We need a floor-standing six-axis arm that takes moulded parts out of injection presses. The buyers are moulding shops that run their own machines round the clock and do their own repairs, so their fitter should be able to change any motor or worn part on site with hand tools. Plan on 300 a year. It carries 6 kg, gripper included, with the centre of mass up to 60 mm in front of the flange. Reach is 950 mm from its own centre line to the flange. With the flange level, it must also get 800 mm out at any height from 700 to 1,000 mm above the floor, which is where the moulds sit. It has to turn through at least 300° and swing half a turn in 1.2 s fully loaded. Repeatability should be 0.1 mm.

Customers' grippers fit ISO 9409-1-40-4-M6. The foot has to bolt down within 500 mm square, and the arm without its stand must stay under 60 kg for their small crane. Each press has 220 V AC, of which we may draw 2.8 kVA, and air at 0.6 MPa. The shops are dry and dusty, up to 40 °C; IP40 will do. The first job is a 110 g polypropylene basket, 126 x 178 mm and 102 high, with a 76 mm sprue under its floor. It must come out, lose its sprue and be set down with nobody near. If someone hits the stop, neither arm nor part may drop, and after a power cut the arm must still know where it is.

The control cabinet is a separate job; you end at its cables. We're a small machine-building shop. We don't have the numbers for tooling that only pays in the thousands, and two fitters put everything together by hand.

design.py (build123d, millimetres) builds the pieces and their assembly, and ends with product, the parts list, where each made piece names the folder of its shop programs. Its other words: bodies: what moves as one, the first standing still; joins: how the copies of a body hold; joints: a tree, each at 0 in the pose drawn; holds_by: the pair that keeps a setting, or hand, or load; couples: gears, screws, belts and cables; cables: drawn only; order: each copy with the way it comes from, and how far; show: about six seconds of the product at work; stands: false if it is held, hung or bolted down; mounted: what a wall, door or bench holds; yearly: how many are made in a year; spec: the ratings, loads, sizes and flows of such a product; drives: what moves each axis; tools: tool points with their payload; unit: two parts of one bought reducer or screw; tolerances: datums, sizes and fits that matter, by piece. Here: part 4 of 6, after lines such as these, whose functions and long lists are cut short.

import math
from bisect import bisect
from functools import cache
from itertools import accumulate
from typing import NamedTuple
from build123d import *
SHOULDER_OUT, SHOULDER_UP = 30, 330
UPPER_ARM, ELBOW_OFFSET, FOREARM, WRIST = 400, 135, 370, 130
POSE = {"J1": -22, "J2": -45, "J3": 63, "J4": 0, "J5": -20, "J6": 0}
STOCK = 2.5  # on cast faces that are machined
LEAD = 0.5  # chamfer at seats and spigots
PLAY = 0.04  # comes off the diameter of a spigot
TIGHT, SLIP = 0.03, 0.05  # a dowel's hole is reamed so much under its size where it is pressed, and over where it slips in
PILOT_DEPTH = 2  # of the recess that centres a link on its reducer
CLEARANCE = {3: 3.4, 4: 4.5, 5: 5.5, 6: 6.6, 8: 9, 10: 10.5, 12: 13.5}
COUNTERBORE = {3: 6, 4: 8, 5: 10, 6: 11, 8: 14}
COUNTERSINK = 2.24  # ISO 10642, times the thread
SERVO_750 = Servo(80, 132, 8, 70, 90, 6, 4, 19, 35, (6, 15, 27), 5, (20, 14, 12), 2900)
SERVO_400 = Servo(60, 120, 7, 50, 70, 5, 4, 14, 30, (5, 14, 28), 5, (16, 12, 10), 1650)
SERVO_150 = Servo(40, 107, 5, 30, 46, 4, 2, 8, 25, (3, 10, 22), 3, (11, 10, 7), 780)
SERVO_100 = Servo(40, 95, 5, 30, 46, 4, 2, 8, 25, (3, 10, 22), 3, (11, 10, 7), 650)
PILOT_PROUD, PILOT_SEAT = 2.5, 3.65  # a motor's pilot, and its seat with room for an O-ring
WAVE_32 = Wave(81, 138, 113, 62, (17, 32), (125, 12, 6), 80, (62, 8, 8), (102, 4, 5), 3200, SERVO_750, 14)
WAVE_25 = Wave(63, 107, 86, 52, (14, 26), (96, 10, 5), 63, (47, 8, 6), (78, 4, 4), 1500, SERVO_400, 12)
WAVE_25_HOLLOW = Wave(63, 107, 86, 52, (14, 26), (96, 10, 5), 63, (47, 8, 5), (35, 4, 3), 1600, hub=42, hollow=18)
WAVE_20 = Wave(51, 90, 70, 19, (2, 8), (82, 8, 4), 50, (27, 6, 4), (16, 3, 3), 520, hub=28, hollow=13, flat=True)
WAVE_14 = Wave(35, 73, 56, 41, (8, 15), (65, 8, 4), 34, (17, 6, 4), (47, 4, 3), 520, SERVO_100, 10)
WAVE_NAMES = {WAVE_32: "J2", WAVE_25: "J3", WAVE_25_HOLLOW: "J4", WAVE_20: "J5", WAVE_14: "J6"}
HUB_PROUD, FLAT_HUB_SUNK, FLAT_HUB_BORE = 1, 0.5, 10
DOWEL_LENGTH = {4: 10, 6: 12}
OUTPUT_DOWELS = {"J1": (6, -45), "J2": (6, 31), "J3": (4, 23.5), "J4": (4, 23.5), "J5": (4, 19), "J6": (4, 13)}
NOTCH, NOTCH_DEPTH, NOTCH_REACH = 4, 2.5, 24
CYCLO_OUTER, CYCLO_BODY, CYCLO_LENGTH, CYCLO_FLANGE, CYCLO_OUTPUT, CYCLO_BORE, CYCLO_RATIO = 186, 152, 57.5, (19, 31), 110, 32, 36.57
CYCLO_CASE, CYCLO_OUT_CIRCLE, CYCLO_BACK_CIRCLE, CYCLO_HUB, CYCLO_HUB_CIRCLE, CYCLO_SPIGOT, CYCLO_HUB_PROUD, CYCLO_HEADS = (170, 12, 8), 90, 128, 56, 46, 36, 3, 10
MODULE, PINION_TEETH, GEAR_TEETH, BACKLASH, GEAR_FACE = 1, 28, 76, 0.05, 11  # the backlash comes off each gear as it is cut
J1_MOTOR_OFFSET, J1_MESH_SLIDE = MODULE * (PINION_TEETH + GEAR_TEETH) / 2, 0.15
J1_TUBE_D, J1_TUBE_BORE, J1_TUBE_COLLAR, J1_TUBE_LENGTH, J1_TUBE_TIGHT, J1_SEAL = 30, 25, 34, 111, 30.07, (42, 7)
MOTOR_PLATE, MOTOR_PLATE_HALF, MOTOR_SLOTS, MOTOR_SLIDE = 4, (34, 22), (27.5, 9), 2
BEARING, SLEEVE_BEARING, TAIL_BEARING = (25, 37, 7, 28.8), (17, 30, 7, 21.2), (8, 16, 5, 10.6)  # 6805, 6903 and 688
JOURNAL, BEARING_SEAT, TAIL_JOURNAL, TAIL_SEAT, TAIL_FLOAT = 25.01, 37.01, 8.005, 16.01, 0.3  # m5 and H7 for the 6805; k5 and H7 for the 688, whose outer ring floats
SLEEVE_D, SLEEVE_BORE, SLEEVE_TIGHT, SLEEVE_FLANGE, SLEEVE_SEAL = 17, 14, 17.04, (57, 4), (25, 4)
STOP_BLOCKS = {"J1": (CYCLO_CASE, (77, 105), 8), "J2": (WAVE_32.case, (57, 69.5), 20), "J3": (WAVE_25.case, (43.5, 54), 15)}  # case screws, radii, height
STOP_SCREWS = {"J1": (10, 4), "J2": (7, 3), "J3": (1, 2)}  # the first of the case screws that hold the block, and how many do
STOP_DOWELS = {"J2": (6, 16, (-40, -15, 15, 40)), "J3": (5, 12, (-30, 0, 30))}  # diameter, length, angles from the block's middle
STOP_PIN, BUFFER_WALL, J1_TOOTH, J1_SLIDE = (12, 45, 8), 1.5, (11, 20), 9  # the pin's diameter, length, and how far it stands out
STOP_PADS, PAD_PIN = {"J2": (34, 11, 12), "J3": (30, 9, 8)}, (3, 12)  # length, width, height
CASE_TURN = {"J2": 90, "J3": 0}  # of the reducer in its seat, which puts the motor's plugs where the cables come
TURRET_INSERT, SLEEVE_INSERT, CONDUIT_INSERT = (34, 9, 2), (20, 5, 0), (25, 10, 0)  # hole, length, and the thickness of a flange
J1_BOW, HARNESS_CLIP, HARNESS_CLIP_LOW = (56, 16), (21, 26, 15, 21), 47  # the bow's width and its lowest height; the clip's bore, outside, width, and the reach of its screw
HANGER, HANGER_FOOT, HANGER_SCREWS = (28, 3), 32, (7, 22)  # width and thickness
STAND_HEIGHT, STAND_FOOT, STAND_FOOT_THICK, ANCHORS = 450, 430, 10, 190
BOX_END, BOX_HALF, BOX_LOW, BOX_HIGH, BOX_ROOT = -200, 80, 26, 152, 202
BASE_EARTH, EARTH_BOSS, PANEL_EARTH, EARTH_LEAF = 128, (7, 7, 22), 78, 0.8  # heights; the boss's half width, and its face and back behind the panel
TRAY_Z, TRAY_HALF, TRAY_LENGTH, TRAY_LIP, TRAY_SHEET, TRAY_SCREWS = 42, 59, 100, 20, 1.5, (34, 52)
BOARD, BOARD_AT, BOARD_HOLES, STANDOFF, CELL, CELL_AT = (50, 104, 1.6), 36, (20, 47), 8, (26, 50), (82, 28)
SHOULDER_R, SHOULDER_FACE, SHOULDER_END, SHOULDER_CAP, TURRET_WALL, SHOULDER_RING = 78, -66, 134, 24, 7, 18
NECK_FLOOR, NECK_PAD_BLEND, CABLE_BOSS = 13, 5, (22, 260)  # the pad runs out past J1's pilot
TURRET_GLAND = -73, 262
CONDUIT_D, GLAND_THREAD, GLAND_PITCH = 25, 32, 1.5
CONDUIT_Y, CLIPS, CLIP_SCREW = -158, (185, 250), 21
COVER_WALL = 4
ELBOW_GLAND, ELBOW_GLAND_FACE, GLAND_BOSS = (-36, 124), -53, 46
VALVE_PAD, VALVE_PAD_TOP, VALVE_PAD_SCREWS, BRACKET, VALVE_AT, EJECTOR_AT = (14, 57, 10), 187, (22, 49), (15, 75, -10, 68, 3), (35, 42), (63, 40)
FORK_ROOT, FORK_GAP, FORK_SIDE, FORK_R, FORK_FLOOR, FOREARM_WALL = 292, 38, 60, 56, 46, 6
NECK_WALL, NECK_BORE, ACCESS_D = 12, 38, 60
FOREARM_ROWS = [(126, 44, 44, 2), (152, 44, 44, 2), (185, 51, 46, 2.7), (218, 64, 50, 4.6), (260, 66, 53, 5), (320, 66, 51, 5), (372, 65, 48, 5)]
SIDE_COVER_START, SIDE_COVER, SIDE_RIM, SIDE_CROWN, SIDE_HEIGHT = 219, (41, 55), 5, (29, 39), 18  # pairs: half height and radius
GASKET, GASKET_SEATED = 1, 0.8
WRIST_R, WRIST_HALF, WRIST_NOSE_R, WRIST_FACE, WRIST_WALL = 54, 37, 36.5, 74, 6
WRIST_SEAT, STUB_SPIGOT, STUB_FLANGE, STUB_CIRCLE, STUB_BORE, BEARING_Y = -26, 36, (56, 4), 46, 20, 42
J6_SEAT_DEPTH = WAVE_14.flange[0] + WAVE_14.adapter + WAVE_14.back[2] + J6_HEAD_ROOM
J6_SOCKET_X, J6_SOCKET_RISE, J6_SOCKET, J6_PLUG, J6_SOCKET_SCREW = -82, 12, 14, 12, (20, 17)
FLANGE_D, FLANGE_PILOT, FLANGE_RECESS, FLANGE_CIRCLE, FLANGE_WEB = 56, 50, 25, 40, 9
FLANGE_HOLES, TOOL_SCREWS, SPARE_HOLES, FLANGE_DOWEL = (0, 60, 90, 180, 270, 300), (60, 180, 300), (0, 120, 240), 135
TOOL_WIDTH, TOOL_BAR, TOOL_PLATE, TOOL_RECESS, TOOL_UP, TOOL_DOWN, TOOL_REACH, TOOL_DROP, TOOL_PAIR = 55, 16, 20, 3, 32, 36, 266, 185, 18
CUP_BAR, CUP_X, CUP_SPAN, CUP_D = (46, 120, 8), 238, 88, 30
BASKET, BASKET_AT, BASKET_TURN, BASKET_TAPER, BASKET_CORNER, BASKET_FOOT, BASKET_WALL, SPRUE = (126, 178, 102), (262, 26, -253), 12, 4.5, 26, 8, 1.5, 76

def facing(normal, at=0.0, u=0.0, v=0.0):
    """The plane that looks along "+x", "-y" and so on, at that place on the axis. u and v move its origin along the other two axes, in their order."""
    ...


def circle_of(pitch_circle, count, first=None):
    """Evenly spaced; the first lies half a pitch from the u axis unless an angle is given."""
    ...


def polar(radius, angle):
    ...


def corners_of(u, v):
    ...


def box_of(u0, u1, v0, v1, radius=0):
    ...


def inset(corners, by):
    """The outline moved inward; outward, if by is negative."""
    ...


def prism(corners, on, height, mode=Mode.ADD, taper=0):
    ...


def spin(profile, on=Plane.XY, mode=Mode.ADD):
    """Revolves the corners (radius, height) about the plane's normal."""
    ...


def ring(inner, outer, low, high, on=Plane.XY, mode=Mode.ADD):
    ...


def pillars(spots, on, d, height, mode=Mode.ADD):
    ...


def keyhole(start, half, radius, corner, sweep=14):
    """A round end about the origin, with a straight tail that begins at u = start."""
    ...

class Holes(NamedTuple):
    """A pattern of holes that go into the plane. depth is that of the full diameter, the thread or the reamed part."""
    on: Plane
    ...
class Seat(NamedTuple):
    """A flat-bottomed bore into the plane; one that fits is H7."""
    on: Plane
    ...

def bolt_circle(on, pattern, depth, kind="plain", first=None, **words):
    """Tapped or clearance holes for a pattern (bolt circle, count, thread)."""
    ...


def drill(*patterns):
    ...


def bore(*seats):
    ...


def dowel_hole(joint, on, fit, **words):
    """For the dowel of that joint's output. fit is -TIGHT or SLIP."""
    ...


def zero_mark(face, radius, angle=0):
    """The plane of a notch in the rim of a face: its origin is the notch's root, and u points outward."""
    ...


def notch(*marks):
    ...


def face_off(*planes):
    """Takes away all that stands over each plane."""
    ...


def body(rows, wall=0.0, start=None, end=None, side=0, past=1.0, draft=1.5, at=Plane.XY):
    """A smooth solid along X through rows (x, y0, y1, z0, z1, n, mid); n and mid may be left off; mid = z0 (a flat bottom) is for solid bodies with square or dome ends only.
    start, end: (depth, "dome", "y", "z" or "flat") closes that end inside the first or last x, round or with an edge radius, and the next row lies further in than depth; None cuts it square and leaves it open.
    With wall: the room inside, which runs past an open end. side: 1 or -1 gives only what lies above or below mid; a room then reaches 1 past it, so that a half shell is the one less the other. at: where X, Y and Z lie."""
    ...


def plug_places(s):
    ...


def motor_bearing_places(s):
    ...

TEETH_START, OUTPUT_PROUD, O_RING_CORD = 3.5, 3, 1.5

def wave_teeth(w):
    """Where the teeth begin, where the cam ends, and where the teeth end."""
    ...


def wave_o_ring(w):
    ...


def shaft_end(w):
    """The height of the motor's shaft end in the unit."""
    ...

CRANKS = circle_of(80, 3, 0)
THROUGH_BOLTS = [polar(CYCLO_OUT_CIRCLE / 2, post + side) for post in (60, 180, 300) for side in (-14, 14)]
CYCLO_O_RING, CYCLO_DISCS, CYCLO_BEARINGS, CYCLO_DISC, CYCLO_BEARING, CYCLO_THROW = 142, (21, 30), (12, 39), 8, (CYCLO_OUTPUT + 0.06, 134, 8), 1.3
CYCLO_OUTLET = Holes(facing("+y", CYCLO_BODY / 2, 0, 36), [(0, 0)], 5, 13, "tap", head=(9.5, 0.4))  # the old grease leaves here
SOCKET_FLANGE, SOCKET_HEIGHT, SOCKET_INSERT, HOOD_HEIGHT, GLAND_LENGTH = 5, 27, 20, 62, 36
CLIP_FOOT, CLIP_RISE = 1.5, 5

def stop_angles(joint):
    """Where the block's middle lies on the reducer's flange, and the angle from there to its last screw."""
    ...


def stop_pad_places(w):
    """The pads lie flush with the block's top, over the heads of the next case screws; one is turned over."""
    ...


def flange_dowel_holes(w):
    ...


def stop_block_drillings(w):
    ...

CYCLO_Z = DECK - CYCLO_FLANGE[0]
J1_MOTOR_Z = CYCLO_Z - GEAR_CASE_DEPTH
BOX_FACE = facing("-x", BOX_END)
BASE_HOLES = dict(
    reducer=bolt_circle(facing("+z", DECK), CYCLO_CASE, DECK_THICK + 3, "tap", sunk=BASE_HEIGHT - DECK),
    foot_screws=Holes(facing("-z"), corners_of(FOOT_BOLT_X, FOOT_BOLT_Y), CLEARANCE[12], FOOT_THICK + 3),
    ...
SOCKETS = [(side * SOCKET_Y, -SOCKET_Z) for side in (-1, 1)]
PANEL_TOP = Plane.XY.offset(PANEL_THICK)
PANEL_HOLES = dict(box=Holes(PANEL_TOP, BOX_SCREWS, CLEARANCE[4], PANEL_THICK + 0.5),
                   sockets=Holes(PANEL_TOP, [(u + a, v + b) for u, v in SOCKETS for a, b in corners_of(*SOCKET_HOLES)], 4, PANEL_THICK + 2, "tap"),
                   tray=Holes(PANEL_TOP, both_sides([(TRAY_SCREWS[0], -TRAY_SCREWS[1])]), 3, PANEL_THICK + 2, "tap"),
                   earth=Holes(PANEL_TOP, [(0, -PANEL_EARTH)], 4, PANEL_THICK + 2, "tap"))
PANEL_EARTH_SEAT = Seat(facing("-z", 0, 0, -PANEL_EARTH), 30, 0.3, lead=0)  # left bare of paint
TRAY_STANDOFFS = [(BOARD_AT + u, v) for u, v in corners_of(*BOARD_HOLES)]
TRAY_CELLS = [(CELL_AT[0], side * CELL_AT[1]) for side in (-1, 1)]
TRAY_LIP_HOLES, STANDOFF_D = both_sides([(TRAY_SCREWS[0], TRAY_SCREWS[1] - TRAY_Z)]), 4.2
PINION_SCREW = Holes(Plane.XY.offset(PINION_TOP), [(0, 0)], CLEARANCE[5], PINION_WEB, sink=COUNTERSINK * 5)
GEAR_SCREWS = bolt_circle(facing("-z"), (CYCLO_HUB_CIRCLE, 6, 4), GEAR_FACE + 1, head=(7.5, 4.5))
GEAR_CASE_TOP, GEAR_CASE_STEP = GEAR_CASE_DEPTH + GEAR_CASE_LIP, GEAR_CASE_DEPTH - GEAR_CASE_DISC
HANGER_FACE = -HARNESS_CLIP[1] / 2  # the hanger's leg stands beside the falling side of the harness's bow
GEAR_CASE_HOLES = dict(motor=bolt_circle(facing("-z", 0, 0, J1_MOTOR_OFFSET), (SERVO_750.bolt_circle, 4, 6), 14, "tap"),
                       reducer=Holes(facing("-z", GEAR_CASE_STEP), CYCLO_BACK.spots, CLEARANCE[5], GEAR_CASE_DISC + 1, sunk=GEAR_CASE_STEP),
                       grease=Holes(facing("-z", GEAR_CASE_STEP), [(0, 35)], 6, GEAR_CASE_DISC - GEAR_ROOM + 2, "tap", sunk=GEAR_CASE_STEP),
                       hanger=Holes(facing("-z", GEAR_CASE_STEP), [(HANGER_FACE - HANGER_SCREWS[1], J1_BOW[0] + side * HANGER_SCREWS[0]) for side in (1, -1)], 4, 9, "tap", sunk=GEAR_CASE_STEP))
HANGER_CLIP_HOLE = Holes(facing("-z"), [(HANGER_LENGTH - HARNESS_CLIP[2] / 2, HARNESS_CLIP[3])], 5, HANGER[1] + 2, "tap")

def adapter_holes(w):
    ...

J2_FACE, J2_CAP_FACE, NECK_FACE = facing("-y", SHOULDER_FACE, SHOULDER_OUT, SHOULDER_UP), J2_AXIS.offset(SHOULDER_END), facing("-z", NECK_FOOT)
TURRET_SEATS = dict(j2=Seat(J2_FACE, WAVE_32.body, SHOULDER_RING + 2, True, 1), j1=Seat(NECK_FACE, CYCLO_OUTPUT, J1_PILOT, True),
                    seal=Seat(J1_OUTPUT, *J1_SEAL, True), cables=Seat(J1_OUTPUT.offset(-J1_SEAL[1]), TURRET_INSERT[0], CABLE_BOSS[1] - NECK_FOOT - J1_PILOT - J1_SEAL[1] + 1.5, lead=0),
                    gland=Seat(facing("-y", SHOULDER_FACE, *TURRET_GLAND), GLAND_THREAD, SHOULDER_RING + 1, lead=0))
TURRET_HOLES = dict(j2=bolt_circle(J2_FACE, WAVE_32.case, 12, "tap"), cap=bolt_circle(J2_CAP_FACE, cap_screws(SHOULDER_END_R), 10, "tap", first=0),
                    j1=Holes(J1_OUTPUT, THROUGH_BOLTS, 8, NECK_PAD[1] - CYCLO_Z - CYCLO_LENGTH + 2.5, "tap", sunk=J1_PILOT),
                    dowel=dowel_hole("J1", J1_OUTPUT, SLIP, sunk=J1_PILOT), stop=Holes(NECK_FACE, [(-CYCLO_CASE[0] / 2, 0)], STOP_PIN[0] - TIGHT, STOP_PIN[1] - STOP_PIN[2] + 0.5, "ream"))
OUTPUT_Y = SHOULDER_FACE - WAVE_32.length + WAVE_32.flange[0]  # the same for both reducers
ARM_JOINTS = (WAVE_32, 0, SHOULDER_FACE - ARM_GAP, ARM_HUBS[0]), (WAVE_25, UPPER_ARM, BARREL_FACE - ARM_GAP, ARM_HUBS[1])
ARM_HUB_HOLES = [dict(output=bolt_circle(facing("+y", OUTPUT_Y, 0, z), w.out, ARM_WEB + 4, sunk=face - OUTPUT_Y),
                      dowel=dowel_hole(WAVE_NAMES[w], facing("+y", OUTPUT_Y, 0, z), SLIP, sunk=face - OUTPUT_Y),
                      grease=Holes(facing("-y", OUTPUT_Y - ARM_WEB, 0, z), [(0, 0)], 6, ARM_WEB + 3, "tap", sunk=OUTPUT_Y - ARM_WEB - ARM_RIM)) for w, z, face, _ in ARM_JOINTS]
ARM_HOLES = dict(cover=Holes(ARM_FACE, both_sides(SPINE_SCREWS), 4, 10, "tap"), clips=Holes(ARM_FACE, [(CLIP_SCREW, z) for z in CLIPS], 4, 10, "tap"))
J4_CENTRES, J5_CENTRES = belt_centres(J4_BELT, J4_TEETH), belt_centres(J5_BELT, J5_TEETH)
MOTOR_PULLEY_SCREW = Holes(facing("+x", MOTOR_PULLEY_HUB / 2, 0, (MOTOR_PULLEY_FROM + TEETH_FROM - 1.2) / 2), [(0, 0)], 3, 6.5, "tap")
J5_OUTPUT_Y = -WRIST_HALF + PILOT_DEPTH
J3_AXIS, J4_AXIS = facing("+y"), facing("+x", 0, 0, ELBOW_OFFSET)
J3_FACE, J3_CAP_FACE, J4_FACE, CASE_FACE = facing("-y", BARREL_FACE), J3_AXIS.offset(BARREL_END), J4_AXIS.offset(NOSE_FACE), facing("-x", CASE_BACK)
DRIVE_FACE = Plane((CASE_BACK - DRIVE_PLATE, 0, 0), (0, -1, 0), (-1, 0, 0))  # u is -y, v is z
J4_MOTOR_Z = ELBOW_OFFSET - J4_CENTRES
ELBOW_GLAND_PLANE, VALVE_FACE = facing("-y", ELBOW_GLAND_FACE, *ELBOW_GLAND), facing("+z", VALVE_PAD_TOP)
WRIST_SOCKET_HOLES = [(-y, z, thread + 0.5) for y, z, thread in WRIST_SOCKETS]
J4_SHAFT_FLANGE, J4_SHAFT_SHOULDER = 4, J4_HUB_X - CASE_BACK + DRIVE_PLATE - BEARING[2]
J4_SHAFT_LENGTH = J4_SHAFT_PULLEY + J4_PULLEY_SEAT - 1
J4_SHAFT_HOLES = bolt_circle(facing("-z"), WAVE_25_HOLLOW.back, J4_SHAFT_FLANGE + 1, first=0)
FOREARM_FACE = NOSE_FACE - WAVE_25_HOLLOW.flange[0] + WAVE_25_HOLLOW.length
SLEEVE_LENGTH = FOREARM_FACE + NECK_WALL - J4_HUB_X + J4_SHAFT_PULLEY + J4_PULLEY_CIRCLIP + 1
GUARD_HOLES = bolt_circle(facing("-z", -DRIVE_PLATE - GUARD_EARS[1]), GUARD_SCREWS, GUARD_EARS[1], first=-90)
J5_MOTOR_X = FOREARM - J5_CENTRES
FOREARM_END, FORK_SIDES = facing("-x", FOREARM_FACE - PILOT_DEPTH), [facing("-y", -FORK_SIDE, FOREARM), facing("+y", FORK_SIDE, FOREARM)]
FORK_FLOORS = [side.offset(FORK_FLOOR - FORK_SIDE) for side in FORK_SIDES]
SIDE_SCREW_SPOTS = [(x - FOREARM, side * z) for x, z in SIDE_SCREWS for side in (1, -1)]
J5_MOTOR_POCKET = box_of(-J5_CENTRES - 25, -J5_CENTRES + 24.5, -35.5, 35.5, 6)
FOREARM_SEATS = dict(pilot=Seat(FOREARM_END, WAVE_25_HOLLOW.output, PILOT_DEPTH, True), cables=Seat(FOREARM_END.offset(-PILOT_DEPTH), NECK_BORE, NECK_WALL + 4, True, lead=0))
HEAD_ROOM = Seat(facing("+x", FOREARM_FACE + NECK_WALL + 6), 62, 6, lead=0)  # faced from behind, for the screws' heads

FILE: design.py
FOREARM_HOLES = bolt_circle(FOREARM_END.offset(-PILOT_DEPTH), WAVE_25_HOLLOW.out, NECK_WALL + 4, sunk=PILOT_DEPTH)
FOREARM_DOWEL = dowel_hole("J4", FOREARM_END.offset(-PILOT_DEPTH), -TIGHT, sunk=PILOT_DEPTH)
FOREARM_MARKS = dict(j4=zero_mark(FOREARM_END, FOREARM_ROWS[0][1]), j5=Plane((FOREARM, FORK_GAP + NOTCH, FORK_R + NOTCH - NOTCH_DEPTH), (0, -1, 0), (0, 0, 1)))
CHEEK_SEATS = [dict(flange=Seat(side, WAVE_20.outer + 2, FORK_SIDE - FORK_FLOOR), body=Seat(floor, WAVE_20.body, FORK_FLOOR - FORK_GAP + 3, True)) for side, floor in zip(FORK_SIDES, FORK_FLOORS)]
CAP_SCREWS = WAVE_20.case[0], 4, 4
CHEEK_HOLES = [dict(cover=Holes(side, SIDE_SCREW_SPOTS, 3, 6, "tap"), flange=bolt_circle(floor, pattern, FORK_FLOOR - FORK_GAP + 4, "tap", sunk=FORK_SIDE - FORK_FLOOR))
               for side, floor, pattern in zip(FORK_SIDES, FORK_FLOORS, (WAVE_20.case, CAP_SCREWS))]
J5_PLATE_HOLES = Holes(FORK_FLOORS[0], [(v - J5_CENTRES, u) for u, v in corners_of(*MOTOR_SLOTS)], 4, 11, "tap", sunk=FORK_SIDE - FORK_FLOOR)
J6_SOCKET_PAD = box_of(J6_SOCKET_X - 8, J6_SOCKET_X + J6_SOCKET_SCREW[0] + 5, -J6_SOCKET_SCREW[1] - 4.5, J6_SOCKET_SCREW[1] + 4.5, 5.5)
J6_SOCKET_HOLES = Holes(FORK_FLOORS[1], [(J6_SOCKET_X + J6_SOCKET_SCREW[0], side * J6_SOCKET_SCREW[1]) for side in (1, -1)], 3, FORK_FLOOR - FORK_GAP + 4, "tap", sunk=FORK_SIDE - FORK_FLOOR)


def forearm_skin(wall=0.0):
    return body([(x, -half, half, -high, high, n, 0) for x, half, high, n in FOREARM_ROWS], wall)


def fork_gap(by=0):
    return box_of(FORK_ROOT, 500, -FORK_GAP + by, FORK_GAP - by, 5)


def cheek_pocket():
    return keyhole(-J5_CENTRES - 32, 24, WAVE_20.outer / 2 - STOCK, 5)


@cache
def forearm_body():
    with BuildPart() as forearm:
        add(forearm_skin())
        spin([(0, -FORK_SIDE - 8), (FORK_R, -FORK_SIDE - 8, 9), (FORK_R, FORK_SIDE + 8, 9), (0, FORK_SIDE + 8)], facing("+y", 0, FOREARM))
    return forearm.part


@cache
def forearm_room():
    back, inner = FOREARM_FACE + NECK_WALL + STOCK, FORK_FLOOR - 9
    with BuildPart() as room:
        add(forearm_skin(FOREARM_WALL))
        prism([(back, -60), (J5_MOTOR_X - 48, -60), (J5_MOTOR_X - 34, -inner), (FORK_ROOT - FOREARM_WALL, -inner, 3), (FORK_ROOT - FOREARM_WALL, FORK_SIDE - 7, 3), (back, FORK_SIDE - 7)], Plane.XY.offset(-60), 120, Mode.INTERSECT)
        ring(0, NECK_BORE - 2 * STOCK, FOREARM_FACE - 12, back + 1, facing("+x"))
        ring(0, ACCESS_D, FORK_ROOT - FOREARM_WALL - 1, FORK_ROOT + 1, facing("+x"))
        prism(fork_gap(STOCK), Plane.XY.offset(-FORK_R - 4), 2 * FORK_R + 8)
        for floor in FORK_FLOORS:
            prism(cheek_pocket(), floor.offset(STOCK), 22)
            prism(box_of(-J5_CENTRES - 30, -J5_CENTRES + 23, -22, 22, 4), floor.offset(-20), 24)
            ring(0, WAVE_20.body - 2 * STOCK, -12, STOCK + 1, floor)
    return room.part


def make_forearm():
    with BuildPart() as forearm:
        add(forearm_body())
        add(forearm_room(), mode=Mode.SUBTRACT)
        face_off(FOREARM_END, *FORK_SIDES)
        prism(box_of(FORK_ROOT + 3, 500, -FORK_GAP, FORK_GAP, 10.5), Plane.XY.offset(-70), 140, Mode.SUBTRACT)
        prism(J5_MOTOR_POCKET, FORK_FLOORS[0], FORK_SIDE, Mode.SUBTRACT)
        prism(J6_SOCKET_PAD, FORK_FLOORS[1], FORK_SIDE, Mode.SUBTRACT)
        bore(*FOREARM_SEATS.values(), HEAD_ROOM, *(seat for cheek in CHEEK_SEATS for seat in cheek.values()))
        drill(FOREARM_HOLES, FOREARM_DOWEL, J5_PLATE_HOLES, J6_SOCKET_HOLES, *(holes for cheek in CHEEK_HOLES for holes in cheek.values()))
        notch(*FOREARM_MARKS.values())
    return forearm.part


SIDE_COVER_HOLES = Holes(facing("-z"), SIDE_SCREW_SPOTS, CLEARANCE[3], SIDE_RIM + 1)


def side_crown(by=0):
    return keyhole(SIDE_COVER_START - FOREARM + 13 + by, SIDE_CROWN[0] - by, SIDE_CROWN[1] - by, 16 - by, 14 + by)


def side_rim():
    return keyhole(SIDE_COVER_START - FOREARM, *SIDE_COVER, 12)


@cache
def side_cover_body():
    with BuildPart() as cover:
        prism(side_rim(), Plane.XY.offset(-STOCK), SIDE_RIM + STOCK, taper=5)
        fillet(cover.faces().sort_by(Axis.Z)[-1].edges(), 2)
        prism(side_crown(), Plane.XY.offset(SIDE_RIM), SIDE_HEIGHT - SIDE_RIM, taper=8)
        fillet(cover.faces().sort_by(Axis.Z)[-1].edges(), 6)
        fillet(cover.faces().filter_by(Plane.XY).sort_by(Axis.Z)[1].inner_wires()[0].edges(), 2)
    return cover.part


@cache
def side_cover_room():
    with BuildPart() as room:
        prism(side_crown(3), Plane.XY.offset(-STOCK), SIDE_HEIGHT + STOCK - COVER_WALL, taper=8)
        fillet(room.faces().sort_by(Axis.Z)[-1].edges(), 3)
    return room.part


@cache
def make_side_cover():
    with BuildPart() as cover:
        add(side_cover_body())
        add(side_cover_room(), mode=Mode.SUBTRACT)
        face_off(facing("-z"))
        drill(SIDE_COVER_HOLES)
    return cover.part


def gasket_outlines():
    return inset(side_rim(), 0.5), side_crown(3)


@cache
def make_side_gasket():
    outer, inner = gasket_outlines()
    with BuildPart() as gasket:
        prism(outer, Plane.XY, GASKET)
        prism(inner, Plane.XY, GASKET, Mode.SUBTRACT)
        pillars(SIDE_SCREW_SPOTS, Plane.XY, CLEARANCE[3], GASKET, Mode.SUBTRACT)
    return gasket.part


# ================================================================ wrist: J5 is its origin, and the flange points along x
WRIST_SIDES, J6_FACE = [facing("-y", -WRIST_HALF), facing("+y", WRIST_HALF)], facing("+x", WRIST_FACE)
WRIST_SEATS = dict(j5=Seat(WRIST_SIDES[0], WAVE_20.output, PILOT_DEPTH, True), stub=Seat(WRIST_SIDES[1], STUB_SPIGOT, 10, True), j6=Seat(J6_FACE, WAVE_14.body, J6_SEAT_DEPTH, True),
                   tail=Seat(facing("-y", J5_OUTPUT_Y), TAIL_SEAT, TAIL_BEARING[2] + 2 * TAIL_FLOAT, True), relief=Seat(facing("-y", J5_OUTPUT_Y + TAIL_BEARING[2] + 2 * TAIL_FLOAT), WAVE_20.hollow, 0.5, lead=0))
WRIST_HOLES = dict(j5=bolt_circle(facing("+y", WRIST_SEAT + 4), WAVE_20.out, WRIST_SEAT + 4 + WRIST_HALF, head=(7.5, 4), sunk=WRIST_HALF - WRIST_SEAT - 4),
                   stub=bolt_circle(WRIST_SIDES[1], (STUB_CIRCLE, 4, 3), 8, "tap"), j6=bolt_circle(J6_FACE, WAVE_14.case, 10, "tap"), dowel=dowel_hole("J5", facing("-y", J5_OUTPUT_Y), SLIP, sunk=PILOT_DEPTH))
WRIST_MARKS = dict(j5=zero_mark(WRIST_SIDES[1], WRIST_R, -90), j6=zero_mark(J6_FACE, WRIST_NOSE_R, 90))


@cache
def wrist_body():
    with BuildPart() as wrist:
        ring(0, 2 * WRIST_R, -WRIST_HALF - 8, WRIST_HALF + 8, J3_AXIS)
        spin([(0, 10), (WRIST_NOSE_R + 10, 10), (WRIST_NOSE_R + 0.3, WRIST_FACE - 8, 30), (WRIST_NOSE_R + 0.3, WRIST_FACE + 8), (0, WRIST_FACE + 8)], facing("+x"))
    return wrist.part


@cache
def wrist_room():
    near, far, seat = WRIST_SEAT + STOCK, WRIST_HALF - 7, WAVE_14.body / 2 - STOCK
    with BuildPart() as room:
        spin([(0, 10), (WRIST_NOSE_R + 3, 10), (WRIST_NOSE_R - 5, WRIST_FACE - 24, 3), (seat, WRIST_FACE - 19), (seat, WRIST_FACE - 18), (0, WRIST_FACE - 18)], facing("+x"))
        spin([(0, near), (WRIST_R - WRIST_WALL, near, 3), (WRIST_R - WRIST_WALL, far, 3), (0, far)], J3_AXIS)
        prism(box_of(-70, 70, near, far), Plane.XY.offset(-70), 140, Mode.INTERSECT)
        ring(0, 2 * seat, WRIST_FACE - 19, WRIST_FACE + 8, facing("+x"))
        ring(0, STUB_SPIGOT - 2 * STOCK, far - 1, WRIST_HALF + 8, J3_AXIS)
    return room.part


def make_wrist():
    with BuildPart() as wrist:
        add(wrist_body())
        add(wrist_room(), mode=Mode.SUBTRACT)
        face_off(*WRIST_SIDES, J6_FACE)
        bore(*WRIST_SEATS.values())
        drill(*WRIST_HOLES.values())
        notch(*WRIST_MARKS.values())
    return wrist.part


# The stub's heights run from the wrist's side, the bearing cap's from the cheek's floor. The bearing is pressed on the stub and floats in the cap, so that only the reducer locates the wrist.
STUB_BEARING, CAP_BEARING, CAP_FLANGE = BEARING_Y - WRIST_HALF, BEARING_Y - FORK_FLOOR, 6
STUB_END = STUB_BEARING + BEARING[2] + 1
STUB_PROFILE = [(STUB_BORE / 2, -5, -1), (STUB_SPIGOT / 2 - PLAY / 2, -5, -LEAD), (STUB_SPIGOT / 2 - PLAY / 2, 0), (STUB_FLANGE[0] / 2, 0), (STUB_FLANGE[0] / 2, STUB_FLANGE[1], -0.3), (14, STUB_FLANGE[1]),
                (14, STUB_BEARING), (JOURNAL / 2, STUB_BEARING), (JOURNAL / 2, STUB_END, -LEAD), (STUB_BORE / 2, STUB_END, -1)]
STUB_HOLES = bolt_circle(Plane.XY.offset(STUB_FLANGE[1]), (STUB_CIRCLE, 4, 3), STUB_FLANGE[1] + 0.5, sink=COUNTERSINK * 3)
BEARING_CAP_PROFILE = [(BEARING_SEAT / 2, CAP_BEARING, -0.3), (WAVE_20.body / 2 - PLAY / 2, CAP_BEARING, -LEAD), (WAVE_20.body / 2 - PLAY / 2, 0), (WAVE_20.outer / 2, 0), (WAVE_20.outer / 2, CAP_FLANGE, -LEAD),
                       (BEARING[1] / 2 - 1.5, CAP_FLANGE, -1), (BEARING[1] / 2 - 1.5, CAP_BEARING + BEARING[2] + 0.5), (BEARING_SEAT / 2, CAP_BEARING + BEARING[2] + 0.5)]
BEARING_CAP_HOLES = bolt_circle(Plane.XY.offset(CAP_FLANGE), CAP_SCREWS, CAP_FLANGE + 0.5)
JACK_HOLES = bolt_circle(Plane.XY.offset(CAP_FLANGE), (CAP_SCREWS[0], 2, 4), CAP_FLANGE + 1.5, "tap", first=90)  # two of its screws push the cap out here


def make_stub():
    with BuildPart() as stub:
        spin(STUB_PROFILE)
        drill(STUB_HOLES)
    return stub.part


def make_bearing_cap():
    with BuildPart() as cap:
        spin(BEARING_CAP_PROFILE)
        drill(BEARING_CAP_HOLES, JACK_HOLES)
    return cap.part


# The tool's face is z = 0.
FLANGE_LENGTH = WRIST - WRIST_FACE - WAVE_14.length + WAVE_14.flange[0]
FLANGE_PROFILE = [(0, -FLANGE_LENGTH), (WAVE_14.output / 2, -FLANGE_LENGTH), (WAVE_14.output / 2, -FLANGE_LENGTH - PILOT_DEPTH, -LEAD), (FLANGE_D / 2, -FLANGE_LENGTH - PILOT_DEPTH, -LEAD), (FLANGE_D / 2, -6, -1),
                  (FLANGE_PILOT / 2 - PLAY / 2, -6), (FLANGE_PILOT / 2 - PLAY / 2, 0, -LEAD), (FLANGE_RECESS / 2, 0, -LEAD), (FLANGE_RECESS / 2, FLANGE_WEB - FLANGE_LENGTH), (0, FLANGE_WEB - FLANGE_LENGTH)]
FLANGE_DRILLINGS = dict(reducer=bolt_circle(Plane.XY.offset(FLANGE_WEB - FLANGE_LENGTH), WAVE_14.out, FLANGE_WEB + 0.5, sunk=FLANGE_LENGTH - FLANGE_WEB),
                        tool=Holes(Plane.XY, [polar(FLANGE_CIRCLE / 2, angle) for angle in FLANGE_HOLES], 6, 12, "tap"), dowel=Holes(Plane.XY, [polar(FLANGE_CIRCLE / 2, FLANGE_DOWEL)], 6 - TIGHT, 7, "ream"))
FLANGE_CLOCK, FLANGE_MARK = dowel_hole("J6", facing("-z", -FLANGE_LENGTH), SLIP, sunk=PILOT_DEPTH), zero_mark(Plane.XY.offset(-6), FLANGE_D / 2, 90)


def make_tool_flange():
    with BuildPart() as flange:
        spin(FLANGE_PROFILE)
        drill(*FLANGE_DRILLINGS.values(), FLANGE_CLOCK)
        notch(FLANGE_MARK)
    return flange.part


# ================================================================ tool: the flange's face is x = 0
PLATE_BACK, PLATE_FRONT = facing("-x", -TOOL_RECESS), facing("+x", TOOL_PLATE - TOOL_RECESS)
BAR_LOW, POST_X = -TOOL_DOWN - TOOL_BAR, TOOL_REACH - TOOL_BAR / 2
PLATE_PAIR, POST_PAIR = [[(x, side * TOOL_PAIR) for side in (1, -1)] for x in (TOOL_PLATE / 2 - TOOL_RECESS, POST_X)]
PLATE_RECESS = Seat(PLATE_BACK, FLANGE_PILOT, TOOL_RECESS, True)
PLATE_HOLES = dict(flange=Holes(PLATE_FRONT, [polar(FLANGE_CIRCLE / 2, angle) for angle in TOOL_SCREWS], CLEARANCE[6], TOOL_PLATE - TOOL_RECESS + 0.5, head=(COUNTERBORE[6], 7)),
                   spare=Holes(PLATE_FRONT, [polar(FLANGE_CIRCLE / 2, angle) for angle in SPARE_HOLES], 4, 5, "tap"),
                   dowel=Holes(facing("-x"), [polar(FLANGE_CIRCLE / 2, -FLANGE_DOWEL)], 6 + SLIP, 5.5, "ream", sunk=TOOL_RECESS), bar=Holes(facing("-z", -TOOL_DOWN), PLATE_PAIR, 6, 11, "tap"))
BAR_HOLES = dict(plate=Holes(facing("+z", -TOOL_DOWN), PLATE_PAIR, CLEARANCE[6], TOOL_BAR + 0.5), post=Holes(facing("+z", -TOOL_DOWN), POST_PAIR, CLEARANCE[6], TOOL_BAR + 0.5, head=(COUNTERBORE[6], 5)))
POST_HOLES = dict(bar=Holes(facing("+z", BAR_LOW), POST_PAIR, 6, 16, "tap"), cups=Holes(facing("-z", -TOOL_DROP), POST_PAIR, 6, 16, "tap"))
CUPS = [(CUP_X, BASKET_AT[1] + side * CUP_SPAN / 2) for side in (-1, 1)]
CUP_BAR_OUTLINE = box_of(TOOL_REACH + 4 - CUP_BAR[0], TOOL_REACH + 4, BASKET_AT[1] - CUP_BAR[1] / 2, BASKET_AT[1] + CUP_BAR[1] / 2, 5)


def make_tool_plate():
    with BuildPart() as plate:
        prism(box_of(-TOOL_WIDTH / 2, TOOL_WIDTH / 2, -TOOL_DOWN, TOOL_UP), facing("+x", -TOOL_RECESS), TOOL_PLATE)
        bore(PLATE_RECESS)
        drill(*PLATE_HOLES.values())
    return plate.part


def make_tool_bar():
    with BuildPart() as bar:
        prism(box_of(-TOOL_RECESS, TOOL_REACH, -TOOL_WIDTH / 2, TOOL_WIDTH / 2), Plane.XY.offset(BAR_LOW), TOOL_BAR)
        drill(*BAR_HOLES.values())
    return bar.part


def make_tool_post():
    with BuildPart() as post:
        prism(box_of(TOOL_REACH - TOOL_BAR, TOOL_REACH, -TOOL_WIDTH / 2, TOOL_WIDTH / 2), Plane.XY.offset(-TOOL_DROP), TOOL_DROP + BAR_LOW)
        drill(*POST_HOLES.values())
    return post.part


def make_cup_bar():
    with BuildPart() as bar:
        prism(CUP_BAR_OUTLINE, Plane.XY, CUP_BAR[2])
        pillars(POST_PAIR, Plane.XY, CLEARANCE[6], CUP_BAR[2], Mode.SUBTRACT)
        pillars(CUPS, Plane.XY, CLEARANCE[10], CUP_BAR[2], Mode.SUBTRACT)
    return bar.part


# ================================================================ where the copies stand, and the order in which they go in
BASE_AT = Pos(0, 0, STAND_HEIGHT)
TURRET_AT = BASE_AT * Rot(0, 0, POSE["J1"])
ARM_AT = TURRET_AT * Pos(SHOULDER_OUT, 0, SHOULDER_UP) * Rot(0, POSE["J2"], 0)
ELBOW_AT = ARM_AT * Pos(0, 0, UPPER_ARM) * Rot(0, POSE["J3"], 0)
FOREARM_AT = ELBOW_AT * Pos(0, 0, ELBOW_OFFSET) * Rot(POSE["J4"], 0, 0)
WRIST_AT = FOREARM_AT * Pos(FOREARM, 0, 0) * Rot(0, POSE["J5"], 0)
TOOL_AT = WRIST_AT * Pos(WRIST, 0, 0) * Rot(POSE["J6"], 0, 0)
LINKS = dict(base=BASE_AT, turret=TURRET_AT, arm=ARM_AT, elbow=ELBOW_AT, forearm=FOREARM_AT, wrist=WRIST_AT, tool=TOOL_AT)
SCREW_STANDARDS = {"Screw": "ISO4762", "Painted screw": "ISO4762", "Earth screw": "ISO4762", "Button screw": "ISO7380", "Countersunk screw": "ISO10642", "Set screw": "ISO4026"}
MOTOR_NAMES = {SERVO_750: "750 W", SERVO_400: "400 W", SERVO_150: "150 W", SERVO_100: "100 W"}
UP, DOWN = (0, 0, 1), (0, 0, -1)
PLACES, BODIES, JOINS, ORDER, MOTORS = {}, {"base": []}, [], [], {}


def point(at, *local):
    return [round(v, 4) + 0.0 for v in (at * Pos(*local)).position]


def way(at, local=UP):
    return [round(v, 6) + 0.0 for v in (at * Pos(local)).position - at.position]


def copies(piece, body, *places):
    """Notes where copies of the piece stand, and gives their names."""
    known = PLACES.setdefault(piece, [])
    names = [f"{piece}-{len(known) + k + 1}" for k in range(len(places))]
    known += places
    BODIES.setdefault(body, []).extend(names)
    return names


def step(names, at, travel=40, side=UP):
    return {"put": names, "from": way(at, side), "travel": travel}


def fit(piece, body, *places, travel=40, side=UP, join=None):
    """The step in which the copies come in from that side of their own. join: (how, the copy that takes them)."""
    names = copies(piece, body, *places)
    JOINS.extend([name, join[1], join[0]] for name in names if join)
    return step(names, places[0], travel, side)


def screw(name, body, at, places):
    return fit(name, body, *(at * place for place in places), travel=int(name.split("x")[-1]) + 4)


def spots_on(plane, spots):
    return [plane.location * Pos(u, v) for u, v in spots]


def group(name, steps, at, travel, side=UP):
    """Builds the group on the bench, and gives the step in which it goes in."""
    ORDER.append({"group": name, "steps": steps})
    return step([f"@{name}"], at, travel, side)


def servo(s, joint, body, at):
    """The copies of a motor whose face is at that place."""
    size = MOTOR_NAMES[s]
    names = {part: copies(f"{part} {size}", f"{joint} rotor" if part in ("Rotor", "Key") else body, at)[0] for part in ("Motor", "Stator", "Rotor", "Key", "Brake", "Encoder")}
    MOTORS[joint] = dict(names, body=body, at=at, servo=s)
    return [*names.values(), *copies(f"Motor bearing {size}", body, *(at * place for place in motor_bearing_places(s))), *copies(f"Plug {size}", body, *(at * place for place in plug_places(s)))]


def motor_screws(name, joint):
    m, s = MOTORS[joint], MOTORS[joint]["servo"]
    return screw(name, m["body"], m["at"], spots_on(facing("-z", -s.flange), [(u, -v) for u, v in circle_of(s.bolt_circle, s.screws, 45)]))


def motor_o_ring(s, body, at):
    return fit(f"O-ring {MOTOR_NAMES[s]}", body, at * Pos(0, 0, (PILOT_PROUD + PILOT_SEAT) / 2), side=DOWN)


def sealed(name, body, at, places):
    """Screws that go into a grease room, each on a copper washer."""
    size = name.split()[-1].split("x")[0]
    return [fit(f"Sealing washer {size}", body, *(at * place for place in places), travel=10), screw(name, body, at, [place * Pos(0, 0, 1) for place in places])]


def wave_unit(w, case_body, case_at, output_body, output_at):
    joint = WAVE_NAMES[w]
    return [*(copies(f"{joint} {part}", case_body, case_at)[0] for part in ("circular spline", "crossed rollers", "output seal")),
            *copies(f"{joint} flexspline", output_body, output_at), *copies(f"{joint} wave generator", f"{joint} {'rotor' if w.servo else 'input'}", case_at)]


def direct_drive(w, case_body, case_at, output_body, output_at, flange_screw, motor_screw, end_screw):
    """Reducer, motor flange and motor, joined on the bench."""
    joint, s, motor_at = WAVE_NAMES[w], w.servo, case_at * Pos(0, 0, -w.adapter)
    *unit, generator = wave_unit(w, case_body, case_at, output_body, output_at)
    steps = [{"put": unit}, wave_dowel(w, output_body), step([generator], case_at, w.length, DOWN)]  # the dowel is pressed while the cup is open to an anvil
    if wave_o_ring(w):
        steps += [fit(f"{joint} O-ring", case_body, case_at * Pos(0, 0, 0.385 * O_RING_CORD), side=DOWN)]
    steps += [fit(f"{joint} motor flange", case_body, motor_at, side=DOWN), screw(flange_screw, case_body, motor_at, adapter_holes(w)["reducer"].places()),
              motor_o_ring(s, case_body, motor_at), step(servo(s, joint, case_body, motor_at), motor_at, s.shaft_length + 10, DOWN), motor_screws(motor_screw, joint),
              fit(end_screw, f"{joint} rotor", case_at * Pos(0, 0, shaft_end(w) + 3), travel=w.length)]
    return group(f"{joint} drive", steps, case_at, s.length + w.length)


def belt_motor(s, joint, body, at, out=0):
    """A wrist motor with its plate and pulley, joined on the bench."""
    return group(f"{joint} motor", [{"put": servo(s, joint, body, at)}, fit("Motor plate", body, at), motor_screws("Screw M4x10", joint), fit("Motor pulley", f"{joint} rotor", at * Pos(0, 0, out)),
                                    screw("Set screw M3x5", f"{joint} rotor", at * Pos(0, 0, out), MOTOR_PULLEY_SCREW.places())], at, s.length + 25)


def belt_clamp(body, at):
    """The motor is drawn back until the belt is tight, and these screws hold it there."""
    slots = spots_on(Plane.XY.offset(MOTOR_PLATE), corners_of(*MOTOR_SLOTS))
    return [fit("Washer M4", body, *(at * slot for slot in slots), travel=10), screw("Screw M4x12", body, at * Pos(0, 0, 0.8), slots)]


def stop_block_place(joint, flange_at):
    return flange_at * Rot(0, 0, stop_angles(joint)[0] - 90)


def case_screws(joint, body, flange_at, short, long, *block):
    """A reducer's case screws; the long ones go in after the steps of the stop block, and hold that too."""
    (pitch_circle, count, _), _, height = STOP_BLOCKS[joint]
    spots, (first, screws) = spots_on(Plane.XY, circle_of(pitch_circle, count)), STOP_SCREWS[joint]
    through = [(first + k) % count for k in range(screws)]
    return [screw(short, body, flange_at, [spot for k, spot in enumerate(spots) if k not in through]), *block, screw(long, body, flange_at * Pos(0, 0, height), [spots[k] for k in through])]


def padded_stop(w, body, case_at, short, long):
    """The dowels in the reducer's flange, the block with its two pads, and the case screws."""
    joint = WAVE_NAMES[w]
    flange_at = case_at * Rot(0, 0, -CASE_TURN[joint]) * Pos(0, 0, w.flange[1])
    at, holes = stop_block_place(joint, flange_at), stop_block_drillings(w)
    dowels = fit(f"{joint} stop dowel", body, *(case_at * place for place in flange_dowel_holes(w).places(-STOP_DOWELS[joint][1] / 2)), travel=15, join=("press", f"{joint} circular spline-1"))
    steps = [fit(f"{joint} stop block", body, at)]
    for hole, place in zip((holes["right_pad"], holes["left_pad"]), stop_pad_places(w)):
        pin = fit("Dowel {}x{}".format(*PAD_PIN), body, at * hole.places(-PAD_PIN[1] / 2)[0], travel=15, join=("press", f"{joint} stop block-1"))
        steps += [pin, fit(f"{joint} buffer", body, at * place, travel=15, side=(1, 0, 0), join=("press", pin["put"][0]))]
    return case_screws(joint, body, flange_at, short, long, dowels, group(f"{joint} stop", steps, at, 30))


def conduit_fitting(body, at, insert_at):
    return step([*copies("Conduit fitting", body, at), *copies("Conduit insert", body, insert_at)], at, 20)


def output_dowel(joint, body, face_at, output):
    d, radius = OUTPUT_DOWELS[joint]
    return fit(f"Dowel {d}x{DOWEL_LENGTH[d]}", body, face_at * Pos(radius, 0, -DOWEL_LENGTH[d] / 2), travel=15, join=("press", output))


def wave_dowel(w, body):
    cup = f"{WAVE_NAMES[w]} flexspline"
    return output_dowel(WAVE_NAMES[w], body, PLACES[cup][0] * Pos(0, 0, w.length), f"{cup}-1")


def earth_point(name, at):
    """A ring terminal on bare metal, under a serrated washer; its screw goes in dry."""
    return [fit("Earth lug", "base", at, travel=15), fit("Earth washer", "base", at * Pos(0, 0, EARTH_LEAF), travel=15), screw(name, "base", at, [Pos(0, 0, 2 * EARTH_LEAF)])]


def tie(name, body, at, bar=None):
    return {"put": fit(name, body, at, join=bar and ("tie", bar))["put"], "in_place": "tied"}


def bearing(name, at, inner_body, outer_body, shaft=None, seat=None, side=UP):
    """The step for a ball bearing that is pressed on that shaft, or into that seat."""
    inner, outer = copies(f"{name} inner ring", inner_body, at)[0], copies(f"{name} outer ring", outer_body, at)[0]
    JOINS.append([inner, shaft, "press"] if shaft else [outer, seat, "press"])
    return step([inner, outer], at, side=side)


def on(link, *spots, at=None, bend=None):
    """Stations of a cable on a link, in that link's sizes or in those of a piece on it. bend is the widest radius there, if not the cable's own."""
    return [(link, Vector(point(at or LINKS[link], *spot)), bend) for spot in spots]


def beside(stations, across, lane):
    """The same way, moved sideways into a lane of a bundle. across is the lane's first axis at the start."""
    moved = []
    for k, (link, spot, bend) in enumerate(stations):
        along = (stations[min(k + 1, len(stations) - 1)][1] - stations[max(k - 1, 0)][1]).normalized() if k > 1 else (stations[1][1] - stations[0][1]).normalized()
        across = (across - along * across.dot(along)).normalized()
        moved.append((link, spot + across * lane[0] + along.cross(across) * lane[1], bend))
    return moved


CONDUIT_BEND = 6 * CONDUIT_D
CONDUIT_WAY = [*on("elbow", (ELBOW_GLAND[0], ELBOW_GLAND_FACE - GLAND_LENGTH, ELBOW_GLAND[1]), (ELBOW_GLAND[0], -153, ELBOW_GLAND[1]), bend=CONDUIT_BEND),
               *on("arm", (41, -225, 442), (0, -196, 369), (0, CONDUIT_Y, 310), (0, CONDUIT_Y, 122), (0, -200, 66), bend=CONDUIT_BEND),
               *on("turret", (34, -260, 327), (-35, -242, 165), (TURRET_GLAND[0], -132, TURRET_GLAND[1]), (TURRET_GLAND[0], SHOULDER_FACE - GLAND_LENGTH, TURRET_GLAND[1]), bend=CONDUIT_BEND)]
TRUNK = on("elbow", (ELBOW_GLAND[0], -28, ELBOW_GLAND[1])) + CONDUIT_WAY + on("turret", (TURRET_GLAND[0], -22, TURRET_GLAND[1]))


def trunk_lane(lane):
    """The way of one of the conduit's cables, from inside the elbow to inside the turret."""
    return beside(TRUNK, Vector(way(ELBOW_AT, (1, 0, 0))), lane)


# ---------------------------------------------------------------- base, J1 and turret
CYCLO_AT, CARRIER_AT, GEAR_CASE_AT = BASE_AT * Pos(0, 0, CYCLO_Z), TURRET_AT * Pos(0, 0, CYCLO_Z), BASE_AT * Pos(0, 0, J1_MOTOR_Z)
J1_INPUT_AT = CYCLO_AT * Rot(0, 0, 180 / GEAR_TEETH)
GEAR_AT, J1_MOTOR_AT = J1_INPUT_AT * Pos(0, 0, -CYCLO_HUB_PROUD - GEAR_FACE), GEAR_CASE_AT * Pos(0, J1_MOTOR_OFFSET) * Rot(0, 0, 90)
PANEL_AT, TRAY_AT = BASE_AT * BOX_FACE.location, BASE_AT * Pos(BOX_END, 0, TRAY_Z)
BOARD_PLACE = TRAY_AT * Pos(BOARD_AT, 0, STANDOFF)
SOCKET_PLACES, CLIP_PLACES = [PANEL_AT * place for place in spots_on(PANEL_TOP, SOCKETS)], [TRAY_AT * place for place in spots_on(Plane.XY.offset(TRAY_SHEET), TRAY_CELLS)]
EARTH_AT = PANEL_AT * PANEL_EARTH_SEAT.on.offset(-PANEL_EARTH_SEAT.depth).location
BASE_EARTH_AT = BASE_AT * BASE_HOLES["earth"].places()[0]
J1_FLANGE_AT, HANGER_AT = CYCLO_AT * Pos(0, 0, CYCLO_FLANGE[1]), GEAR_CASE_AT * Plane((HANGER_FACE, -J1_BOW[0], GEAR_CASE_STEP), DOWN, (-1, 0, 0)).location
CYCLO_UNIT = [*copies("J1 pin ring", "base", CYCLO_AT), *copies("J1 output seal", "base", CYCLO_AT), *copies("J1 main bearing", "base", *(CYCLO_AT * Pos(0, 0, z) for z in CYCLO_BEARINGS)), *copies("J1 carrier", "turret", CARRIER_AT),
              *copies("J1 cycloid disc", "turret", *(CARRIER_AT * Pos(0, 0, z) * Rot(0, 0, 120 * k) for k, z in enumerate(CYCLO_DISCS))),
              *copies("J1 crank", "turret", *(CARRIER_AT * Pos(u, v) for u, v in CRANKS)), *copies("J1 centre shaft", "J1 input", J1_INPUT_AT)]

FIT_TURRET = group("turret", [
    fit("Turret", "turret", TURRET_AT),
    fit("Lip seal", "turret", CARRIER_AT * facing("-z", CYCLO_LENGTH + J1_SEAL[1]).location, join=("press", "Turret-1")),  # its open side looks down, at the grease
    fit("J1 stop pin", "turret", TURRET_AT * TURRET_HOLES["stop"].places(STOP_PIN[2] - STOP_PIN[1])[0], travel=STOP_PIN[1], join=("press", "Turret-1")),
    fit("J1 buffer", "turret", TURRET_AT * TURRET_HOLES["stop"].places()[0], travel=20, join=("press", "J1 stop pin-1"))], TURRET_AT, 60)
FIT_GEAR_CASE = group("gear case", [
    fit("Gear case", "base", GEAR_CASE_AT),
    fit("Cable tube", "base", GEAR_CASE_AT, join=("press", "Gear case-1")),
    fit("Tube liner", "base", GEAR_CASE_AT, travel=J1_TUBE_LENGTH + 10, join=("snap", "Cable tube-1")),
    fit("Grease nipple", "base", GEAR_CASE_AT * GEAR_CASE_HOLES["grease"].places()[0], travel=20)], GEAR_CASE_AT, 260, DOWN)
FIT_HANGER = group("hanger", [
    fit("Harness hanger", "base", HANGER_AT),
    fit("Harness clip", "base", HANGER_AT * HANGER_CLIP_HOLE.places()[0]), screw("Screw M5x12", "base", HANGER_AT, HANGER_CLIP_HOLE.places(2))], BASE_AT, 170, DOWN)
FIT_J1_MOTOR = group("J1 motor", [
    {"put": servo(SERVO_750, "J1", "base", J1_MOTOR_AT)},
    fit("Pinion", "J1 rotor", J1_MOTOR_AT),
    screw("Countersunk screw M5x12", "J1 rotor", J1_MOTOR_AT, PINION_SCREW.places())], J1_MOTOR_AT, 190, DOWN)
FIT_PANEL = group("panel", [
    fit("Connector panel", "base", PANEL_AT),
    *(step([*copies(socket, "base", at), *copies(hood, "base", at)], PANEL_AT) for socket, hood, at in zip(("Socket", "Signal socket"), ("Hood", "Signal hood"), SOCKET_PLACES)),
    screw("Screw M4x10", "base", PANEL_AT, PANEL_HOLES["sockets"].places(SOCKET_FLANGE)),
    *earth_point("Earth screw M4x6", EARTH_AT),
    fit("Tray", "base", TRAY_AT, side=(1, 0, 0)),
    screw("Button screw M3x5", "base", TRAY_AT, spots_on(facing("+x", TRAY_SHEET), TRAY_LIP_HOLES)),
    fit("Standoff", "base", *(TRAY_AT * place for place in spots_on(Plane.XY, TRAY_STANDOFFS)), travel=12, side=DOWN, join=("press", "Tray-1")),
    fit("Clinch nut", "base", *(TRAY_AT * Pos(u, v) * Rot(180, 0, 0) for u, v in TRAY_CELLS), travel=10, join=("press", "Tray-1")),
    fit("Encoder board", "base", BOARD_PLACE, travel=100, side=(1, 0, 0)),
    screw("Button screw M3x5", "base", BOARD_PLACE, spots_on(Plane.XY.offset(BOARD[2]), corners_of(*BOARD_HOLES))),
    fit("Cell clip", "base", *CLIP_PLACES), screw("Button screw M3x5", "base", TRAY_AT, spots_on(Plane.XY.offset(TRAY_SHEET + CLIP_FOOT), TRAY_CELLS)),
    *(fit("Cell", "base", at * facing("+y", 0, 0, CLIP_RISE + CELL[0] / 2).location, side=(0, -1, 0), join=("snap", f"Cell clip-{k + 1}")) for k, at in enumerate(CLIP_PLACES))], PANEL_AT, TRAY_LENGTH + 10)
FIT_BASE = group("base", [
    fit("Base", "base", BASE_AT),
    *earth_point("Earth screw M4x10", BASE_EARTH_AT),
    screw("Painted screw M5x10", "base", BASE_AT, BASE_HOLES["drain"].places()),
    step(CYCLO_UNIT, CYCLO_AT, 60),
    *case_screws("J1", "base", J1_FLANGE_AT, "Painted screw M8x25", "Button screw M8x35", fit("J1 stop block", "base", stop_block_place("J1", J1_FLANGE_AT), travel=30)),
    *sealed("Painted screw M5x10", "base", CYCLO_AT, CYCLO_OUTLET.places()),
    output_dowel("J1", "turret", CARRIER_AT * Pos(0, 0, CYCLO_LENGTH), "J1 carrier-1"), FIT_TURRET,
    screw("Screw M8x60", "turret", CARRIER_AT, spots_on(facing("-z", CYCLO_HEADS), THROUGH_BOLTS)),
    fit("J1 gear", "J1 input", GEAR_AT, travel=190, side=DOWN), screw("Screw M4x12", "J1 input", GEAR_AT, GEAR_SCREWS.places()),
    fit("J1 O-ring", "base", CYCLO_AT * Pos(0, 0, 0.775), travel=190, side=DOWN),
    FIT_GEAR_CASE, *sealed("Screw M5x30", "base", GEAR_CASE_AT, GEAR_CASE_HOLES["reducer"].places()),
    motor_o_ring(SERVO_750, "base", J1_MOTOR_AT), FIT_J1_MOTOR, motor_screws("Screw M6x20", "J1"),
    FIT_HANGER, screw("Screw M4x10", "base", GEAR_CASE_AT, GEAR_CASE_HOLES["hanger"].places(HANGER[1])),
    fit("Turret insert", "turret", TURRET_AT * Pos(0, 0, CABLE_BOSS[1] - TURRET_INSERT[1]), travel=60, join=("press", "Turret-1")),
    FIT_PANEL, screw("Screw M4x12", "base", PANEL_AT, PANEL_HOLES["box"].places())], BASE_AT, 40)

# ---------------------------------------------------------------- J2 and upper arm
J2_CASE_AT = TURRET_AT * J2_FACE.offset(-WAVE_32.flange[0]).location * Rot(0, 0, CASE_TURN["J2"])
J2_OUTPUT_AT, J3_OUTPUT_AT = (ARM_AT * facing("-y", OUTPUT_Y + w.length, 0, z).location for w, z, _, _ in ARM_JOINTS)
SHOULDER_CAP_AT, TURRET_GLAND_AT = TURRET_AT * J2_CAP_FACE.location, TURRET_AT * TURRET_SEATS["gland"].on.location
TURRET_LANES_AT = Plane(tuple(point(TURRET_GLAND_AT, 0, 0, CONDUIT_INSERT[1])), trunk_lane((1, 0))[-1][1] - TRUNK[-1][1], tuple(way(TURRET_GLAND_AT, DOWN))).location
FIT_J2 = direct_drive(WAVE_32, "turret", J2_CASE_AT, "arm", J2_OUTPUT_AT, "Screw M5x25", "Screw M6x16", "Screw M5x12")
FIT_ARM = group("upper arm", [
    fit("Upper arm", "arm", ARM_AT),
    *sealed("Button screw M6x10", "arm", ARM_AT, [holes["grease"].places()[0] for holes in ARM_HUB_HOLES]),
    fit("Conduit clip", "arm", *(ARM_AT * place for place in ARM_HOLES["clips"].places()), travel=20),
    screw("Screw M4x10", "arm", ARM_AT, ARM_HOLES["clips"].places(2))], ARM_AT, 60, (0, -1, 0))

# ---------------------------------------------------------------- elbow, J3 and J4
J3_CASE_AT, J4_CASE_AT = ELBOW_AT * J3_FACE.offset(-WAVE_25.flange[0]).location, ELBOW_AT * J4_FACE.offset(-WAVE_25_HOLLOW.flange[0]).location
J4_SHAFT_AT, DRIVE_AT = J4_CASE_AT * facing("-z", -HUB_PROUD).location, ELBOW_AT * DRIVE_FACE.location
J4_PULLEY_AT, J4_MOTOR_AT = DRIVE_AT * Pos(0, ELBOW_OFFSET), DRIVE_AT * Pos(0, J4_MOTOR_Z)
WRIST_SOCKET_PLACES = dict(zip(("Wrist", "Wrist signal"), (DRIVE_AT * Pos(u, v) for u, v, _ in WRIST_SOCKET_HOLES)))
SLEEVE_AT = FOREARM_AT * facing("-x", FOREARM_FACE + NECK_WALL).location
ELBOW_CAP_AT, ELBOW_GLAND_AT, BRACKET_AT = (ELBOW_AT * plane.location for plane in (J3_CAP_FACE, ELBOW_GLAND_PLANE, VALVE_FACE))
ELBOW_VALVE_PLACE, EJECTOR_PLACE = (BRACKET_AT * Pos(*spot, BRACKET[4]) for spot in (VALVE_AT, EJECTOR_AT))
FIT_J3 = direct_drive(WAVE_25, "elbow", J3_CASE_AT, "arm", J3_OUTPUT_AT, "Screw M4x20", "Screw M5x14", "Screw M5x12")
FIT_J4 = group("J4 reducer", [
    {"put": wave_unit(WAVE_25_HOLLOW, "elbow", J4_CASE_AT, "forearm", FOREARM_AT * facing("+x", FOREARM_FACE - WAVE_25_HOLLOW.length).location)
     + copies("J4 input seal", "elbow", J4_CASE_AT) + copies("J4 sleeve seal", "J4 input", J4_CASE_AT * Pos(0, 0, wave_teeth(WAVE_25_HOLLOW)[1] - SLEEVE_SEAL[1]))},
    fit("J4 shaft", "J4 input", J4_SHAFT_AT), screw("Screw M3x10", "J4 input", J4_SHAFT_AT, spots_on(Plane.XY.offset(J4_SHAFT_FLANGE), J4_SHAFT_HOLES.spots))], J4_CASE_AT, SLEEVE_LENGTH)
FIT_J4_MOTOR = belt_motor(SERVO_150, "J4", "elbow", J4_MOTOR_AT)
FIT_DRIVE_PLATE = group("drive plate", [
    fit("Drive plate", "elbow", DRIVE_AT), bearing("Bearing", J4_PULLEY_AT * Pos(0, 0, -BEARING[2]), "J4 input", "elbow", seat="Drive plate-1"),
    *(s for name, at in WRIST_SOCKET_PLACES.items() for s in (fit(f"{name} socket", "elbow", at, side=DOWN), fit(f"{name} nut", "elbow", at, travel=20))),
    fit("Shaft guard", "elbow", J4_PULLEY_AT, side=DOWN), screw("Screw M3x10", "elbow", J4_PULLEY_AT, GUARD_HOLES.places())], DRIVE_AT, J4_SHAFT_LENGTH + 10)
JOINS.append(["Bearing inner ring-1", "J4 shaft-1", "glue"])
